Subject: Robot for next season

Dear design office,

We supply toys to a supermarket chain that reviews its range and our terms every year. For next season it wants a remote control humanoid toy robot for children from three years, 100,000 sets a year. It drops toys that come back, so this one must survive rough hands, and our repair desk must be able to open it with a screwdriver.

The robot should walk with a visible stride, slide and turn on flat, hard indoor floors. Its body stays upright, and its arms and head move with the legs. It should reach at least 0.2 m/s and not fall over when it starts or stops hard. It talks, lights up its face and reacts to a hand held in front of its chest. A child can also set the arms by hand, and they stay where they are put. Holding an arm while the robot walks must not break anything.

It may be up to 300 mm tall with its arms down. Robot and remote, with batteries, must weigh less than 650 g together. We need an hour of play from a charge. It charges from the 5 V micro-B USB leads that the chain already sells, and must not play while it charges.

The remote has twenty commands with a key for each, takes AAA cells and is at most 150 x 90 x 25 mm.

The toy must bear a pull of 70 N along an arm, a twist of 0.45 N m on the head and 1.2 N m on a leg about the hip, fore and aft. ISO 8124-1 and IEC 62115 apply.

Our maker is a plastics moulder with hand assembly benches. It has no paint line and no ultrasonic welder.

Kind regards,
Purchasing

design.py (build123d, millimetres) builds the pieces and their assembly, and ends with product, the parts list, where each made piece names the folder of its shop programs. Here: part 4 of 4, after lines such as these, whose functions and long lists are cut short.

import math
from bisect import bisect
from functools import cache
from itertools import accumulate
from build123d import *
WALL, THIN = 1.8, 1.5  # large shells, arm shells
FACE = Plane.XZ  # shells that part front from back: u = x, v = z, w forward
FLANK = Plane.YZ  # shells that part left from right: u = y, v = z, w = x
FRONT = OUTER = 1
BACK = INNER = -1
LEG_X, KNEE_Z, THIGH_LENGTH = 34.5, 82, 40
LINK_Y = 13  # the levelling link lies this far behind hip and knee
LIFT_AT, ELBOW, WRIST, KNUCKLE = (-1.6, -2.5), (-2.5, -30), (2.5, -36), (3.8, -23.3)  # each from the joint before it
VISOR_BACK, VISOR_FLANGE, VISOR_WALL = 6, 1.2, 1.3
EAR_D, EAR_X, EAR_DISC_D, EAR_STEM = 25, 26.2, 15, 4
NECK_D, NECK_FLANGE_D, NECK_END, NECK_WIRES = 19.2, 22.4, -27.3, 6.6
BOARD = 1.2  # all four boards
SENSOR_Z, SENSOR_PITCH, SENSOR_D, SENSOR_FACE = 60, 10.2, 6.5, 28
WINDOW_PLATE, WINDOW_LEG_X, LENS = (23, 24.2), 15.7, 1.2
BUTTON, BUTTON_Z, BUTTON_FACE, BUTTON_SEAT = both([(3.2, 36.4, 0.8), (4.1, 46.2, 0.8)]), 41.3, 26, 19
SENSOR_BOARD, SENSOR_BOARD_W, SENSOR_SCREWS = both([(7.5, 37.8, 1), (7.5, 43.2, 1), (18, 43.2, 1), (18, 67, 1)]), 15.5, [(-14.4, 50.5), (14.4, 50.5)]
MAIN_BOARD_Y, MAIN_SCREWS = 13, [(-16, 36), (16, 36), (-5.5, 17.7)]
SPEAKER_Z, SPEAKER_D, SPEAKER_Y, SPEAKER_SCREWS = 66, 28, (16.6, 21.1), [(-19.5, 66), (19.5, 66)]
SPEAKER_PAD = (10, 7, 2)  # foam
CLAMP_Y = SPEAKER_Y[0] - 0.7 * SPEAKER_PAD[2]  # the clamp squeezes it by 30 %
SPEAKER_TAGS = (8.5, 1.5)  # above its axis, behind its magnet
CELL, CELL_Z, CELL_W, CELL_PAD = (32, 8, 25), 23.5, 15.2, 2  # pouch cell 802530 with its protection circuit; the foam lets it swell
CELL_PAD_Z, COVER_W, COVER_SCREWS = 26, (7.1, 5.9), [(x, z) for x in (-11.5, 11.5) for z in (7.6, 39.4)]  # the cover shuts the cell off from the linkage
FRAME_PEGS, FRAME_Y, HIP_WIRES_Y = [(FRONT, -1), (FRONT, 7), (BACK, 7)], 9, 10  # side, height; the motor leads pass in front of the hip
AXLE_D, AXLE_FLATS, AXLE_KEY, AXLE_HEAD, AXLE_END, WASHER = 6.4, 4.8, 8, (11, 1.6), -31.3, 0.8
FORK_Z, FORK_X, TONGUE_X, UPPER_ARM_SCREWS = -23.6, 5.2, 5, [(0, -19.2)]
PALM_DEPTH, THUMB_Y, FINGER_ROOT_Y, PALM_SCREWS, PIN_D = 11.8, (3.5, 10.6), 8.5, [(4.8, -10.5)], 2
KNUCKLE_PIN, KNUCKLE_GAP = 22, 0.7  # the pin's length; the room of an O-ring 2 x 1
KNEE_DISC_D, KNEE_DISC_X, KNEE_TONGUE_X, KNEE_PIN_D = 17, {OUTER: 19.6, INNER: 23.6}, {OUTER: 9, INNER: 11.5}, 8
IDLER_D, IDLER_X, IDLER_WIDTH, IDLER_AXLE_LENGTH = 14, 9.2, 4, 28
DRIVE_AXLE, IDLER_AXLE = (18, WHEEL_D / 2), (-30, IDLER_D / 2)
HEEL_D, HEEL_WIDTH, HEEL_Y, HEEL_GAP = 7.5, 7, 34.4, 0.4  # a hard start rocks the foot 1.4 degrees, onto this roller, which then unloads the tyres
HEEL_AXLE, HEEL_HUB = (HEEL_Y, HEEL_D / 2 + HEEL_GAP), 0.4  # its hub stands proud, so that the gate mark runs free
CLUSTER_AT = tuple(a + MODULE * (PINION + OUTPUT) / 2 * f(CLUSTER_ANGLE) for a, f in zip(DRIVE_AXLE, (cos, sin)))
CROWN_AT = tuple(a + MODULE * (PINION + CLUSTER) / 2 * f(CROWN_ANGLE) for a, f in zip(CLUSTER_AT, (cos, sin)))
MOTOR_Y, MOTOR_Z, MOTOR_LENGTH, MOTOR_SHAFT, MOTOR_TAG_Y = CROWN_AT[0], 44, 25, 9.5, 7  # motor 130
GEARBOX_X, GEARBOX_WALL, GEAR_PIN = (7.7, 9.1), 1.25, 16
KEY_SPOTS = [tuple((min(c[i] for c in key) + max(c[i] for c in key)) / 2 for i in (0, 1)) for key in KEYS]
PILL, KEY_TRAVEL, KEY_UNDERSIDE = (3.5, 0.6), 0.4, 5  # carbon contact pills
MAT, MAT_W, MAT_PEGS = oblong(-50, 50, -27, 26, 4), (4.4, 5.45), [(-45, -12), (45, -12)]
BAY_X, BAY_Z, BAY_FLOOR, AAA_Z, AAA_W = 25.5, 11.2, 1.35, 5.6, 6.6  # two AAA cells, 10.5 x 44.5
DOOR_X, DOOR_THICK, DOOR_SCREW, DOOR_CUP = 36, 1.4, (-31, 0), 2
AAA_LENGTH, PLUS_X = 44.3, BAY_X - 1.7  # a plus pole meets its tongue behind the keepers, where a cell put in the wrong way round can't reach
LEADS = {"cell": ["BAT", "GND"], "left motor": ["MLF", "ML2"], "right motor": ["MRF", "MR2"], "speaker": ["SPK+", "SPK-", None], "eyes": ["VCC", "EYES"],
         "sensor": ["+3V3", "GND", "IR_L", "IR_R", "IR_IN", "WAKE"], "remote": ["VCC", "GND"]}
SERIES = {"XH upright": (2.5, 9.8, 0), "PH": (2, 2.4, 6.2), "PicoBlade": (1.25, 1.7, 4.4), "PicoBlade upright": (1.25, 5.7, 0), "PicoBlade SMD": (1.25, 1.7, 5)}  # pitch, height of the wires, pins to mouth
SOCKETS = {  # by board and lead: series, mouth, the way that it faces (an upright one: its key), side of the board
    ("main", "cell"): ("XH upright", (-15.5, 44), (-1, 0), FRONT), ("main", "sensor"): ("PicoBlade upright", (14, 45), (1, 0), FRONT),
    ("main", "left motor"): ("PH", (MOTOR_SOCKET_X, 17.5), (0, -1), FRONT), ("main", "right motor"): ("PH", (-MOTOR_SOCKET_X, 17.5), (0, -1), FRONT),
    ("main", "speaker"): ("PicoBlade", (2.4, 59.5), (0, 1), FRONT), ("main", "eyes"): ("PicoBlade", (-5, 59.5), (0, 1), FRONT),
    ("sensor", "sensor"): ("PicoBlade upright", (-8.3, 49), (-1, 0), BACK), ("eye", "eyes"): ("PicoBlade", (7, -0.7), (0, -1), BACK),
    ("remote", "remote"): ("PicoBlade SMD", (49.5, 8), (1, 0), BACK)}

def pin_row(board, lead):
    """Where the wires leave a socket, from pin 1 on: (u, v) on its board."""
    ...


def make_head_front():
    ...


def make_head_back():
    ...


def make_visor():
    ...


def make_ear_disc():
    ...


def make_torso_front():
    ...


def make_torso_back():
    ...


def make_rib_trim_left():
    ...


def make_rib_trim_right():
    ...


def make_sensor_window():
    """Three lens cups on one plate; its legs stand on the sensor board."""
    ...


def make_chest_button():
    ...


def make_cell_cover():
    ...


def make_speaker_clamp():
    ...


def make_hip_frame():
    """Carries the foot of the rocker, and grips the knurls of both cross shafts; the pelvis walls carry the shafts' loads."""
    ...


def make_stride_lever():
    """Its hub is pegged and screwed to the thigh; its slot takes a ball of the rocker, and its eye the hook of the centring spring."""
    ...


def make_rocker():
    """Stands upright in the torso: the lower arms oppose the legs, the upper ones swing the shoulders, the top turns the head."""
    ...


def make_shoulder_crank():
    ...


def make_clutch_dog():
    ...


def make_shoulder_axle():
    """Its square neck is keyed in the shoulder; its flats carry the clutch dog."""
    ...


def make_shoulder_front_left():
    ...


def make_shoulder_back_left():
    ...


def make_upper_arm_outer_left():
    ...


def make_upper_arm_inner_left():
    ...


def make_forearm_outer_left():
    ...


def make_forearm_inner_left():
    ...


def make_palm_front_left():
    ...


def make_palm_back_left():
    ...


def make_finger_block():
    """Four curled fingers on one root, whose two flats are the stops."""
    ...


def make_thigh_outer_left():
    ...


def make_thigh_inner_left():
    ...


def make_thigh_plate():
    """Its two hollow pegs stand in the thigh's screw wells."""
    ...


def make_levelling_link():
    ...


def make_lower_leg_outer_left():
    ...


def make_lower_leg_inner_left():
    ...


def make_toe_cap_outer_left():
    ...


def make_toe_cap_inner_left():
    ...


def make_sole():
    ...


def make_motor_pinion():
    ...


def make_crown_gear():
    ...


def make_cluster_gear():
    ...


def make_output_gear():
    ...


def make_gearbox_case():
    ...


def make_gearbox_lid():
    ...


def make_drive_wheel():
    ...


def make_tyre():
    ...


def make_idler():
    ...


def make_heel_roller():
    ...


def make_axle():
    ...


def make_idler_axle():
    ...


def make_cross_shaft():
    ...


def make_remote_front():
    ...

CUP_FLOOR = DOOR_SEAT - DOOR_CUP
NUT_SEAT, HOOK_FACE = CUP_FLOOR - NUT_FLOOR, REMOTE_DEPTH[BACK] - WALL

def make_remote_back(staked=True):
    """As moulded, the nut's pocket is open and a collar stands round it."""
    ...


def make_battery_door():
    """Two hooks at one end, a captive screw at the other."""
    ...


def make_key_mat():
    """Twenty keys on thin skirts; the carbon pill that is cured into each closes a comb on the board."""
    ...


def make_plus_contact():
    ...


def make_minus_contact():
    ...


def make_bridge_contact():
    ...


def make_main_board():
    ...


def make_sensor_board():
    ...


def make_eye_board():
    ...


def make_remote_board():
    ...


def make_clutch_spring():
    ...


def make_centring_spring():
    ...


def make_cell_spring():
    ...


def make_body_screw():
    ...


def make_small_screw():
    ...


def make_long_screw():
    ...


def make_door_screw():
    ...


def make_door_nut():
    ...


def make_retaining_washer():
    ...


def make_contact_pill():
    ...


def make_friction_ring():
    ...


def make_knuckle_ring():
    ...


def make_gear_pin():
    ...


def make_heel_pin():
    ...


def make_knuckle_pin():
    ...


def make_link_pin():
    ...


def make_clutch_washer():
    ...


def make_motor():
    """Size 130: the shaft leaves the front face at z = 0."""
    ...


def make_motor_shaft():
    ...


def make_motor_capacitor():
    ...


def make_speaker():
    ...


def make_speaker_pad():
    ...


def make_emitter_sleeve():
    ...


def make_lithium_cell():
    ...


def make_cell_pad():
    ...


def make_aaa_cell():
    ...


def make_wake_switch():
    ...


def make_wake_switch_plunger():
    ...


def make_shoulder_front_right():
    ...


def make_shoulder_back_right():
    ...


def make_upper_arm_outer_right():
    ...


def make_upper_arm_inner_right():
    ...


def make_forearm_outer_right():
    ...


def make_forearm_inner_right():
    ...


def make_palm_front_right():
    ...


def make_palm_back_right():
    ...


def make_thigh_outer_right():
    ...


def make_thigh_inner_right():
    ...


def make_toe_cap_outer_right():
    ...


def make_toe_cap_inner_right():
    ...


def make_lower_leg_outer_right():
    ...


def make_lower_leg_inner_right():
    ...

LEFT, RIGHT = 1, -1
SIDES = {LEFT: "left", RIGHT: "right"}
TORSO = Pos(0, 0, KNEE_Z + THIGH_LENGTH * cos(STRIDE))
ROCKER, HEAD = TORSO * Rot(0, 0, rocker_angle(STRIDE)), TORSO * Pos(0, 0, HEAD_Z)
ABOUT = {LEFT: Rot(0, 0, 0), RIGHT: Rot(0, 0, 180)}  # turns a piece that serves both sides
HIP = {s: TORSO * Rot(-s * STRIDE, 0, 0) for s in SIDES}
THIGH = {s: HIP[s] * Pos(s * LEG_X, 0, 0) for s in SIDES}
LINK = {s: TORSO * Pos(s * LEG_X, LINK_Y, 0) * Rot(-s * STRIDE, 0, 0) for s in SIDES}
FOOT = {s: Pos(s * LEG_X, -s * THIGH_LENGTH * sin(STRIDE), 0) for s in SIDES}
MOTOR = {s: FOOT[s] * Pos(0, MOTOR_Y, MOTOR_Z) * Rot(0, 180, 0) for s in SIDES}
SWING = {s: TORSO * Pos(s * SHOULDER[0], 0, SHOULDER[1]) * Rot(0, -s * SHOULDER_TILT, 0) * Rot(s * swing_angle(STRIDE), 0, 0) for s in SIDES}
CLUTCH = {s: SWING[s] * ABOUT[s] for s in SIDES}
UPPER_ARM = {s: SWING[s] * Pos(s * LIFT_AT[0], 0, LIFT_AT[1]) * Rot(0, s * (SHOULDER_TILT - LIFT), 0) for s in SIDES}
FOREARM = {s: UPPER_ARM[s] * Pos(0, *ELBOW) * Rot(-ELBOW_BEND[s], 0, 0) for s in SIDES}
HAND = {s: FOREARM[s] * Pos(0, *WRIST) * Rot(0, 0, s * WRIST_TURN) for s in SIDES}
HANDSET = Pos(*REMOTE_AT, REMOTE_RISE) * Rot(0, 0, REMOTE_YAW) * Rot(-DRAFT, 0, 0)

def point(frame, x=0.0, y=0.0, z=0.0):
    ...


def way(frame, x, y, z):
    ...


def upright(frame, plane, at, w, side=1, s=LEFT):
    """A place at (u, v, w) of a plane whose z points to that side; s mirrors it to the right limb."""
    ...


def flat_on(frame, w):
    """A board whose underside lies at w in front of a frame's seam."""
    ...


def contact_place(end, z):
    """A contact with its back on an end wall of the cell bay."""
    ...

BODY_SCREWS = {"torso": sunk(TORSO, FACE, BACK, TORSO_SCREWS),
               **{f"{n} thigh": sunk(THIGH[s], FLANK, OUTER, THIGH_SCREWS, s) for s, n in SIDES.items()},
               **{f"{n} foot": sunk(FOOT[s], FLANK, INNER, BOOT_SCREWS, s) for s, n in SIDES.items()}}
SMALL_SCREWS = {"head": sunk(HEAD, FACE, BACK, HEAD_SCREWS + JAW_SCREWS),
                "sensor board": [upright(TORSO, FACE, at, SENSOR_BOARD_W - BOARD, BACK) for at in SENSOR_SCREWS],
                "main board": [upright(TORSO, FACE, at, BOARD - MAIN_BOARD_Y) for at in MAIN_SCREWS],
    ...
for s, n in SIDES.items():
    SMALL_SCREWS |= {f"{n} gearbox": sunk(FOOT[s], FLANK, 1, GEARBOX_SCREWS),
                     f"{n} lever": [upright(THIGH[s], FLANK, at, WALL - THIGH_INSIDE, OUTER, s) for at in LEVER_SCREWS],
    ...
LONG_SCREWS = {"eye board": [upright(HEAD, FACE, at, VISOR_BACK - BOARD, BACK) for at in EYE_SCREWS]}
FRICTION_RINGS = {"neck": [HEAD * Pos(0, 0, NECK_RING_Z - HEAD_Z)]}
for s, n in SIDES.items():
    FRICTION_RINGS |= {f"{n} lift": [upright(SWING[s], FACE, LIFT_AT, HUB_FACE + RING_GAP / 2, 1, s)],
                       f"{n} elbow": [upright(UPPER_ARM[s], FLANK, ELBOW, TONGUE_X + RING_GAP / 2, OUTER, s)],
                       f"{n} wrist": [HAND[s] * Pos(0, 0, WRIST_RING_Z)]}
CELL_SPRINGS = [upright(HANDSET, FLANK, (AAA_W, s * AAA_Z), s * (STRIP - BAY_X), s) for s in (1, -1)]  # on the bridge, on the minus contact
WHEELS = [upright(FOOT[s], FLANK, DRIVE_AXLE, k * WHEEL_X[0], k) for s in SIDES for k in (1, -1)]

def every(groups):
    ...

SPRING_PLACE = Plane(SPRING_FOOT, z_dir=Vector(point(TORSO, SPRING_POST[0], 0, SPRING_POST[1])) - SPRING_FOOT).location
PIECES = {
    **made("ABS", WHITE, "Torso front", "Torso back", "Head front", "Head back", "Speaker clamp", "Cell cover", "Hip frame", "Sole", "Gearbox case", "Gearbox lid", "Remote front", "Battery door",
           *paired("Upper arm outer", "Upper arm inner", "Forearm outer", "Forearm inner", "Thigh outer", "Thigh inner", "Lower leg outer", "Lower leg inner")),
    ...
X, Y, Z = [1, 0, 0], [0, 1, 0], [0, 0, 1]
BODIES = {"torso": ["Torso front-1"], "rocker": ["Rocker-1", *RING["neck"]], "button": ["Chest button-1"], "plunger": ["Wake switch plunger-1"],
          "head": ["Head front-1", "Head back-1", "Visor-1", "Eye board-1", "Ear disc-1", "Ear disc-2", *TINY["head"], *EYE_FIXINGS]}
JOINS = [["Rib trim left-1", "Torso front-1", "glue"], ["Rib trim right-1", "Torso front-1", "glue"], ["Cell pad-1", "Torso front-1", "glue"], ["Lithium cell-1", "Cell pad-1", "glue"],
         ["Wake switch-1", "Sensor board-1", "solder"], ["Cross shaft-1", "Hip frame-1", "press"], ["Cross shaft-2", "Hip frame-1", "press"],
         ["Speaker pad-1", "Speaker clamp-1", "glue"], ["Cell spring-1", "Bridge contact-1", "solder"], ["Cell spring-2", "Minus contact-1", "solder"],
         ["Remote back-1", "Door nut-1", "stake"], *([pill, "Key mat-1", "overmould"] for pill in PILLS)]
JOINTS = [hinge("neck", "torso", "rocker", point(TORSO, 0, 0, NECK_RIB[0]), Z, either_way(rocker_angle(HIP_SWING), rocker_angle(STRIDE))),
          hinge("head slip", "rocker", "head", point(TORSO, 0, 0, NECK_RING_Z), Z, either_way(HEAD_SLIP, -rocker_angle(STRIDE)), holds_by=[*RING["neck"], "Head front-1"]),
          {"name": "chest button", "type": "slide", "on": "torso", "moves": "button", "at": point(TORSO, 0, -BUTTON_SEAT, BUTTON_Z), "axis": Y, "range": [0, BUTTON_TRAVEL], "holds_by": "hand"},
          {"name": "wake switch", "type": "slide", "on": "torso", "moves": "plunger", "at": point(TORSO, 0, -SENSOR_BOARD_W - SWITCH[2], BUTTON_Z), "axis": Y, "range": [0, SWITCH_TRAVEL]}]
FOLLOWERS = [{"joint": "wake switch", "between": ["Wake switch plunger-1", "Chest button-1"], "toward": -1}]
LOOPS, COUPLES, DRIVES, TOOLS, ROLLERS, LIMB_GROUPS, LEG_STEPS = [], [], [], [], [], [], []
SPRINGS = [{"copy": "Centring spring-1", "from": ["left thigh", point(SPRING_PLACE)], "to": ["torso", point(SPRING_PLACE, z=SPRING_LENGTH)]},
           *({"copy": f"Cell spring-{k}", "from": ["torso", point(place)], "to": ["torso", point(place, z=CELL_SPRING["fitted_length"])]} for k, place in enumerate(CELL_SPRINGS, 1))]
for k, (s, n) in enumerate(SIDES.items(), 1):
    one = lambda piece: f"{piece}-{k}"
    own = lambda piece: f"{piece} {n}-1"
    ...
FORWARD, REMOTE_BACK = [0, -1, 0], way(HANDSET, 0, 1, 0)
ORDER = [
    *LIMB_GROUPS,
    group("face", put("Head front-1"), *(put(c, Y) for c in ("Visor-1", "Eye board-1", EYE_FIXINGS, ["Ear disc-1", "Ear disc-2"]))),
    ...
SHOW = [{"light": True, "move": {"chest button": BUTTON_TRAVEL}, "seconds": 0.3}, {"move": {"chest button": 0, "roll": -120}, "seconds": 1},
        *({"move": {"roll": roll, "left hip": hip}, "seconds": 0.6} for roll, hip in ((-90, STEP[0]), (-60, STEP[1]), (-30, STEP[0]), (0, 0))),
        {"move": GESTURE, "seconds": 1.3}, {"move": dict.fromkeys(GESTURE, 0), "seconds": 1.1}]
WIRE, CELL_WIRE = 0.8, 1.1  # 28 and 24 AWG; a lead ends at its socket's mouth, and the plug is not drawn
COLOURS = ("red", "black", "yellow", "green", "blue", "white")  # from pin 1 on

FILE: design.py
BOARDS = {"main": ("torso", TORSO, -MAIN_BOARD_Y), "sensor": ("torso", TORSO, SENSOR_BOARD_W - BOARD), "eye": ("head", HEAD, VISOR_BACK - BOARD),
          "remote": ("torso", HANDSET, MAT_W[0] - BOARD)}  # body, frame and underside
# The service loops, from each socket on; they keep clear of rocker, levers, cranks and spring
MOTOR_LOOP = [(14.3, 10.1, 11.6), (11.2, 14.4, 8.2), (6.8, 12.2, 7.6), (6.3, 5.5, 7.5), (7.5, -0.3, 7.5), (12, -1, 7.3), (14.5, 3.3, 5.8), (14.4, 7, 0.5), (14, 4.5, -5.3), (13, -2.5, -6.7), (13, -8, -4.2), (16, -10.2, -0.8)]
CELL_LOOP = [(-15.3, -3.5, 44), (-19.9, -7.8, 44), (-24.5, -3.8, 43.3), (-24.2, 2.5, 42), (-24.3, 8.6, 40.3), (-23.9, 13.1, 35), (-23.3, 9.1, 29.8), (-23.8, 0, 29.5), (-24.6, -6.6, 30.5), (-22, -10.8, 32)]
SENSOR_LOOP = [(13.8, 1.3, 45), (16.7, -0.8, 45), (19.5, 1.4, 45), (18.8, 7.7, 45), (21.7, 9.9, 45), (24.6, 7.6, 45), (24.2, 2, 45), (24.4, -4, 45), (24.6, -9.2, 45), (21.8, -12, 45), (17.8, -10.2, 45),
               (13.6, -6.2, 45.3), (4.4, -5.4, 47), (-4.9, -4.7, 48.8)]
EYE_LOOP = [(-5.6, 8.6, 64), (-8, 2, 65.5), (-7.5, -6, 65.5), (0, -9.5, 66), (8, -7, 66.5), (10.5, 1, 68), (10.5, 8, 72), (9.5, 7, 78), (7.3, 1.5, 81.5)]
SPEAKER_LOOP = [(2.4, 10.1, 67), (0.8, 11.3, 72.5)]
REMOTE_LOOP = [(55, -1, 7.5), (59.5, 0, 1), (57, 1, -9), (48, 1, -12), (40, 1, -8), (35, 0.5, -1.5)]


def via(body, frame, at, direction):
    return [body, point(frame, *at), way(frame, *direction)]


def plug(board, lead, leaving=1):
    """Where each wire of a lead meets its plug, from pin 1 on."""
    (series, _, (du, dv), side), (body, frame, under) = SOCKETS[board, lead], BOARDS[board]
    _, height, reach = SERIES[series]
    w, out = under + (BOARD + height if side == FRONT else -height), Vector(du, 0, dv) if reach else Vector(0, -side, 0)
    return [via(body, frame, (u, -w, v), out * leaving) for (u, v), net in zip(pin_row(board, lead), LEADS[lead]) if net]


def lead(first, frame, loop, *rest, d=WIRE):
    """Wires that leave a plug side by side, follow a loop, and go on through the rest, each in the order of the pins."""
    middle = lambda ends: sum((Vector(end[1]) for end in ends), Vector()) / len(ends)
    spine = [middle(first), *(Vector(point(frame, *at)) for at in loop), middle(rest[0])]
    across, wires = Vector(first[-1][1]) - Vector(first[0][1]), [[end] for end in first]
    for before, at, after in zip(spine, spine[1:], spine[2:]):
        along = ((at - before).normalized() + (after - at).normalized()).normalized()
        across = (across - along * across.dot(along)).normalized()
        for k, wire in enumerate(wires):
            wire.append(via("torso", Pos(0, 0, 0), at + across * (d + 0.05) * (k - (len(wires) - 1) / 2), along))
    return [{"d": d, "finish": f"{colour} plastic", "through": [*wire, *on]} for colour, wire, *on in zip(COLOURS, wires, *rest)]


def pair(body, frame, at, direction, across):
    """Two wires at one place, that of pin 1 on the side across."""
    return [via(body, frame, Vector(at) + Vector(across) * k, direction) for k in (1, -1)]


def motor_lead(s):
    """Round its loop in the pelvis, out through the window in front of the hip, down the thigh and through the knee."""
    n, top, apart = SIDES[s], MOTOR_Z + MOTOR_LENGTH, (0.5, 0, 0)
    tags = [via(f"{n} foot", FOOT[s], (0, MOTOR_Y - MOTOR_TAG_Y, top + 3.5), (0, 0, -1)), via(f"{n} foot", FOOT[s], (0, MOTOR_Y + MOTOR_TAG_Y - 0.2, top + 3.1), (0, 1, -0.6))]
    return lead(plug("main", f"{n} motor"), TORSO, [(s * x, y, z) for x, y, z in MOTOR_LOOP], pair("torso", TORSO, (s * 21.5, -HIP_WIRES_Y, 0), (s, 0, 0), (0, 0, -s / 2)),
                pair(f"{n} thigh", THIGH[s], (s * 3, -9.5, -13), (0, 0, -1), apart), pair(f"{n} thigh", THIGH[s], (0, -7.5, -24), (0, 0.3, -1), apart),
                pair(f"{n} foot", FOOT[s], (0, -1.5, KNEE_Z + 2), (0, 0, -1), apart), tags)


# Rails
#   BAT   3.7 V, 2.5 A at most: the protected 600 mAh cell, on its pair to J1. VBUS (5 V, USB socket J2) charges it at 450 mA through the MCP73831.
#   VCC   BAT behind a PMN48XP (4 A), whose gate the slide switch works; that cuts the drives: both motors (0.8 A each, stalled), speaker (0.46 A in peaks) and eye lamps (50 mA).
#         The switch ties the gate to VBUS, which a resistor holds low until a charger is plugged in: the toy can't run on its lead.
#   +3V3  60 mA from the MCP1700: controller, sound memory and sensor board.
#   Remote  3 V, 70 mA in pulses, from two AAA cells in series, on a pair from the contacts to J1 of its board.
# Loads
#   Left and right motor: a bridge of two AO3400 and two AO3401 each (4 A), J3 and J4, a pair down each leg. No brakes or encoders; the stop key ends all moves.
#     Each has a PTC fuse that holds 0.35 A (0.33 at the rated torque) and trips at 0.7 A, so a jammed wheel switches its motor off.
#   Speaker: a third such bridge, pulsed by the controller, J5 (three ways), one pair. Eye lamps: an AO3400 in their return, J6 (two ways), one pair through the neck.
#   Two infrared emitters, the receiver and the wake switch: pins of the controller, J7, six wires.
CABLES = [*motor_lead(LEFT), *motor_lead(RIGHT),
          *lead(plug("main", "cell"), TORSO, CELL_LOOP, pair("torso", TORSO, (-CELL[0] / 2, CELL[1] / 2 - CELL_W, 32.5), X, (0, 0, -1)), d=CELL_WIRE),
          *lead(plug("main", "speaker"), TORSO, SPEAKER_LOOP, pair("torso", TORSO, (0, SPEAKER_Y[0] + SPEAKER_TAGS[1], SPEAKER_Z + SPEAKER_TAGS[0]), Y, (2, 0, 0))),
          *lead(plug("main", "eyes"), TORSO, EYE_LOOP, pair("head", HEAD, (NECK_WIRES, 0, NECK_END + 1), Z, (0, -0.45, 0)), plug("eye", "eyes", -1)),
          *lead(plug("main", "sensor"), TORSO, SENSOR_LOOP, plug("sensor", "sensor", -1)),
          *lead(plug("remote", "remote"), HANDSET, REMOTE_LOOP, pair("torso", HANDSET, (BAY_X, -0.5, 0), (-1, 0, 0), (0, 0, AAA_Z)))]


if __name__ == "__main__":
    ear_disc, cross_shaft, stride_lever, crank, dog, shoulder_axle = make_ear_disc(), make_cross_shaft(), make_stride_lever(), make_shoulder_crank(), make_clutch_dog(), make_shoulder_axle()
    clutch_spring, washer, fingers, knuckle_pin, knuckle_ring = make_clutch_spring(), make_clutch_washer(), make_finger_block(), make_knuckle_pin(), make_knuckle_ring()
    thigh_plate, link, link_pin, sole = make_thigh_plate(), make_levelling_link(), make_link_pin(), make_sole()
    case, lid, motor, motor_shaft, capacitor = make_gearbox_case(), make_gearbox_lid(), make_motor(), make_motor_shaft(), make_motor_capacitor()
    pinion, crown, cluster, output, gear_pin = make_motor_pinion(), make_crown_gear(), make_cluster_gear(), make_output_gear(), make_gear_pin()
    axle, wheel, tyre, idler_axle, idler = make_axle(), make_drive_wheel(), make_tyre(), make_idler_axle(), make_idler()
    heel_roller, heel_pin, pill = make_heel_roller(), make_heel_pin(), make_contact_pill()
    sleeve, cell_spring, aaa_cell = make_emitter_sleeve(), make_cell_spring(), make_aaa_cell()
    body_screw, small_screw, long_screw, friction_ring = make_body_screw(), make_small_screw(), make_long_screw(), make_friction_ring()
    assembly = Compound(children=[
        TORSO * make_torso_front(),  # Torso front-1
        TORSO * make_torso_back(),  # Torso back-1
        TORSO * make_rib_trim_left(),  # Rib trim left-1
        TORSO * make_rib_trim_right(),  # Rib trim right-1
        TORSO * Pos(0, 0, SENSOR_Z) * make_sensor_window(),  # Sensor window-1
        *[upright(TORSO, FACE, (s * SENSOR_PITCH, SENSOR_Z), SENSOR_FACE - LENS, BACK) * sleeve for s in SIDES],  # Emitter sleeve
        TORSO * make_chest_button(),  # Chest button-1
        flat_on(TORSO, SENSOR_BOARD_W - BOARD) * make_sensor_board(),  # Sensor board-1
        flat_on(TORSO * Pos(0, 0, BUTTON_Z), SENSOR_BOARD_W) * make_wake_switch(),  # Wake switch-1
        flat_on(TORSO * Pos(0, 0, BUTTON_Z), SENSOR_BOARD_W) * make_wake_switch_plunger(),  # Wake switch plunger-1
        flat_on(TORSO, -MAIN_BOARD_Y) * make_main_board(),  # Main board-1
        upright(TORSO, FACE, (0, SPEAKER_Z), -SPEAKER_Y[0], BACK) * make_speaker(),  # Speaker-1
        flat_on(TORSO * Pos(0, 0, SPEAKER_Z), -CLAMP_Y) * make_speaker_clamp(),  # Speaker clamp-1
        flat_on(TORSO * Pos(0, 0, SPEAKER_Z), -CLAMP_Y - SPEAKER_PAD[2] / 2) * make_speaker_pad(),  # Speaker pad-1
        TORSO * Pos(0, CELL[1] / 2 - CELL_W, CELL_Z) * make_lithium_cell(),  # Lithium cell-1
        TORSO * Pos(0, -CELL_W - CELL_PAD / 2, CELL_PAD_Z) * make_cell_pad(),  # Cell pad-1
        TORSO * make_cell_cover(),  # Cell cover-1
        TORSO * make_hip_frame(),  # Hip frame-1
        *[upright(TORSO, FLANK, (y, 0), 0) * cross_shaft for y in (0, LINK_Y)],  # Cross shaft
        *[HIP[s] * ABOUT[s] * stride_lever for s in SIDES],  # Stride lever
        ROCKER * make_rocker(),  # Rocker-1
        SPRING_PLACE * make_centring_spring(),  # Centring spring-1
        HEAD * make_head_front(),  # Head front-1
        HEAD * make_head_back(),  # Head back-1
        HEAD * make_visor(),  # Visor-1
        flat_on(HEAD, VISOR_BACK - BOARD) * make_eye_board(),  # Eye board-1
        *[upright(HEAD, FLANK, (0, 0), s * EAR_X, s) * ear_disc for s in SIDES],  # Ear disc
        *[CLUTCH[s] * crank for s in SIDES],  # Shoulder crank
        *[CLUTCH[s] * dog for s in SIDES],  # Clutch dog
        *[CLUTCH[s] * shoulder_axle for s in SIDES],  # Shoulder axle
        *[upright(CLUTCH[s], FLANK, (0, 0), AXLE_END) * clutch_spring for s in SIDES],  # Clutch spring
        *[upright(CLUTCH[s], FLANK, (0, 0), AXLE_END, -1) * washer for s in SIDES],  # Clutch washer
        SWING[LEFT] * make_shoulder_front_left(),  # Shoulder front left-1
        SWING[LEFT] * make_shoulder_back_left(),  # Shoulder back left-1
        SWING[RIGHT] * make_shoulder_front_right(),  # Shoulder front right-1
        SWING[RIGHT] * make_shoulder_back_right(),  # Shoulder back right-1
        UPPER_ARM[LEFT] * make_upper_arm_outer_left(),  # Upper arm outer left-1
        UPPER_ARM[LEFT] * make_upper_arm_inner_left(),  # Upper arm inner left-1
        UPPER_ARM[RIGHT] * make_upper_arm_outer_right(),  # Upper arm outer right-1
        UPPER_ARM[RIGHT] * make_upper_arm_inner_right(),  # Upper arm inner right-1
        FOREARM[LEFT] * make_forearm_outer_left(),  # Forearm outer left-1
        FOREARM[LEFT] * make_forearm_inner_left(),  # Forearm inner left-1
        FOREARM[RIGHT] * make_forearm_outer_right(),  # Forearm outer right-1
        FOREARM[RIGHT] * make_forearm_inner_right(),  # Forearm inner right-1
        HAND[LEFT] * make_palm_front_left(),  # Palm front left-1
        HAND[LEFT] * make_palm_back_left(),  # Palm back left-1
        HAND[RIGHT] * make_palm_front_right(),  # Palm front right-1
        HAND[RIGHT] * make_palm_back_right(),  # Palm back right-1
        *[HAND[s] * ABOUT[s] * fingers for s in SIDES],  # Finger block
        *[upright(HAND[s], FACE, KNUCKLE, -KNUCKLE_PIN / 2, 1, s) * knuckle_pin for s in SIDES],  # Knuckle pin
        *[upright(HAND[s], FACE, KNUCKLE, FINGER_ROOT_Y + KNUCKLE_GAP / 2, 1, s) * knuckle_ring for s in SIDES],  # Knuckle ring
        THIGH[LEFT] * make_thigh_outer_left(),  # Thigh outer left-1
        THIGH[LEFT] * make_thigh_inner_left(),  # Thigh inner left-1
        THIGH[RIGHT] * make_thigh_outer_right(),  # Thigh outer right-1
        THIGH[RIGHT] * make_thigh_inner_right(),  # Thigh inner right-1
        *[THIGH[s] * ABOUT[s] * thigh_plate for s in SIDES],  # Thigh plate
        *[LINK[s] * link for s in SIDES],  # Levelling link
        *[upright(FOOT[s], FLANK, (LINK_Y, KNEE_Z), KNEE_TONGUE_X[OUTER] - WALL, INNER, s) * link_pin for s in SIDES],  # Link pin
        FOOT[LEFT] * make_lower_leg_outer_left(),  # Lower leg outer left-1
        FOOT[LEFT] * make_lower_leg_inner_left(),  # Lower leg inner left-1
        FOOT[RIGHT] * make_lower_leg_outer_right(),  # Lower leg outer right-1
        FOOT[RIGHT] * make_lower_leg_inner_right(),  # Lower leg inner right-1
        FOOT[LEFT] * make_toe_cap_outer_left(),  # Toe cap outer left-1
        FOOT[LEFT] * make_toe_cap_inner_left(),  # Toe cap inner left-1
        FOOT[RIGHT] * make_toe_cap_outer_right(),  # Toe cap outer right-1
        FOOT[RIGHT] * make_toe_cap_inner_right(),  # Toe cap inner right-1
        *[FOOT[s] * sole for s in SIDES],  # Sole
        *[FOOT[s] * case for s in SIDES],  # Gearbox case
        *[FOOT[s] * lid for s in SIDES],  # Gearbox lid
        *[MOTOR[s] * motor for s in SIDES],  # Motor
        *[MOTOR[s] * motor_shaft for s in SIDES],  # Motor shaft
        *[MOTOR[s] * Pos(0, 0, -MOTOR_LENGTH - 2.9) * capacitor for s in SIDES],  # Motor capacitor
        *[FOOT[s] * Pos(0, MOTOR_Y, MOTOR_Z - MOTOR_SHAFT) * pinion for s in SIDES],  # Motor pinion
        *[FOOT[s] * Pos(0, *CROWN_AT) * crown for s in SIDES],  # Crown gear
        *[FOOT[s] * Pos(0, *CLUSTER_AT) * cluster for s in SIDES],  # Cluster gear
        *[FOOT[s] * Pos(0, *DRIVE_AXLE) * output for s in SIDES],  # Output gear
        *[upright(FOOT[s], FLANK, at, -GEAR_PIN / 2) * gear_pin for s in SIDES for at in (CROWN_AT, CLUSTER_AT)],  # Gear pin
        *[upright(FOOT[s], FLANK, DRIVE_AXLE, 0) * axle for s in SIDES],  # Axle
        *[upright(FOOT[s], FLANK, IDLER_AXLE, 0) * idler_axle for s in SIDES],  # Idler axle
        *[place * wheel for place in WHEELS],  # Drive wheel
        *[place * tyre for place in WHEELS],  # Tyre
        *[upright(FOOT[s], FLANK, IDLER_AXLE, k * (IDLER_X - IDLER_WIDTH), k) * idler for s in SIDES for k in (1, -1)],  # Idler
        *[upright(FOOT[s], FLANK, HEEL_AXLE, -HEEL_WIDTH / 2) * heel_roller for s in SIDES],  # Heel roller
        *[upright(FOOT[s], FLANK, HEEL_AXLE, -GEAR_PIN / 2) * heel_pin for s in SIDES],  # Heel pin
        HANDSET * make_remote_front(),  # Remote front-1
        HANDSET * make_remote_back(),  # Remote back-1
        HANDSET * make_battery_door(),  # Battery door-1
        upright(HANDSET, FACE, DOOR_SCREW, -CUP_FLOOR - DOOR_THICK, BACK) * make_door_screw(),  # Door screw-1
        upright(HANDSET, FACE, DOOR_SCREW, 0.3 - CUP_FLOOR) * make_retaining_washer(),  # Retaining washer-1
        upright(HANDSET, FACE, DOOR_SCREW, -NUT_SEAT) * make_door_nut(),  # Door nut-1

        HANDSET * make_key_mat(),  # Key mat-1
        *[upright(HANDSET, FACE, at, MAT_W[0] + KEY_TRAVEL) * pill for at in KEY_SPOTS],  # Contact pill
        flat_on(HANDSET, MAT_W[0] - BOARD) * make_remote_board(),  # Remote board-1
        contact_place(1, AAA_Z) * make_plus_contact(),  # Plus contact-1
        contact_place(1, -AAA_Z) * make_minus_contact(),  # Minus contact-1
        contact_place(-1, 0) * make_bridge_contact(),  # Bridge contact-1
        *[place * cell_spring for place in CELL_SPRINGS],  # Cell spring
        *[upright(HANDSET, FLANK, (AAA_W, s * AAA_Z), s * (PLUS_X - AAA_LENGTH), s) * aaa_cell for s in (1, -1)],  # AAA cell
        *[place * friction_ring for place in every(FRICTION_RINGS)],  # Friction ring
        *[place * body_screw for place in every(BODY_SCREWS)],  # Body screw
        *[place * small_screw for place in every(SMALL_SCREWS)],  # Small screw
        *[place * long_screw for place in every(LONG_SCREWS)],  # Long screw
    ])

    product = {
        "name": "Z3 walking and sliding toy robot with infrared remote",
        "yearly": 100000,
        "pieces": PIECES, "bodies": BODIES, "joins": JOINS, "joints": JOINTS, "loops": LOOPS, "couples": COUPLES, "followers": FOLLOWERS,
        "springs": SPRINGS, "cables": CABLES, "drives": DRIVES, "tools": TOOLS, "order": ORDER,
        "rolls": {"along": FORWARD, "wheels": ROLLERS},
        "beside": ["Remote front-1", "Remote back-1"],
        "show": SHOW,
        # the mass is an estimate: 380 g for the robot and 75 g for the remote, with two cells of 11 g
        "spec": {"grams": 477, "size": [None, None, 270], "volts": 3.7, "run_hours": 1,
                 "loads": [{"joint": "left hip", "newton_metres": 1.2}, {"joint": "head slip", "newton_metres": 0.45},
                           {"on": "Upper arm outer left-1", "newtons": 70, "way": way(UPPER_ARM[LEFT], 0, 0, -1), "at": point(UPPER_ARM[LEFT], 0, 0, UPPER_ARM_SCREWS[0][1])}]},
    }
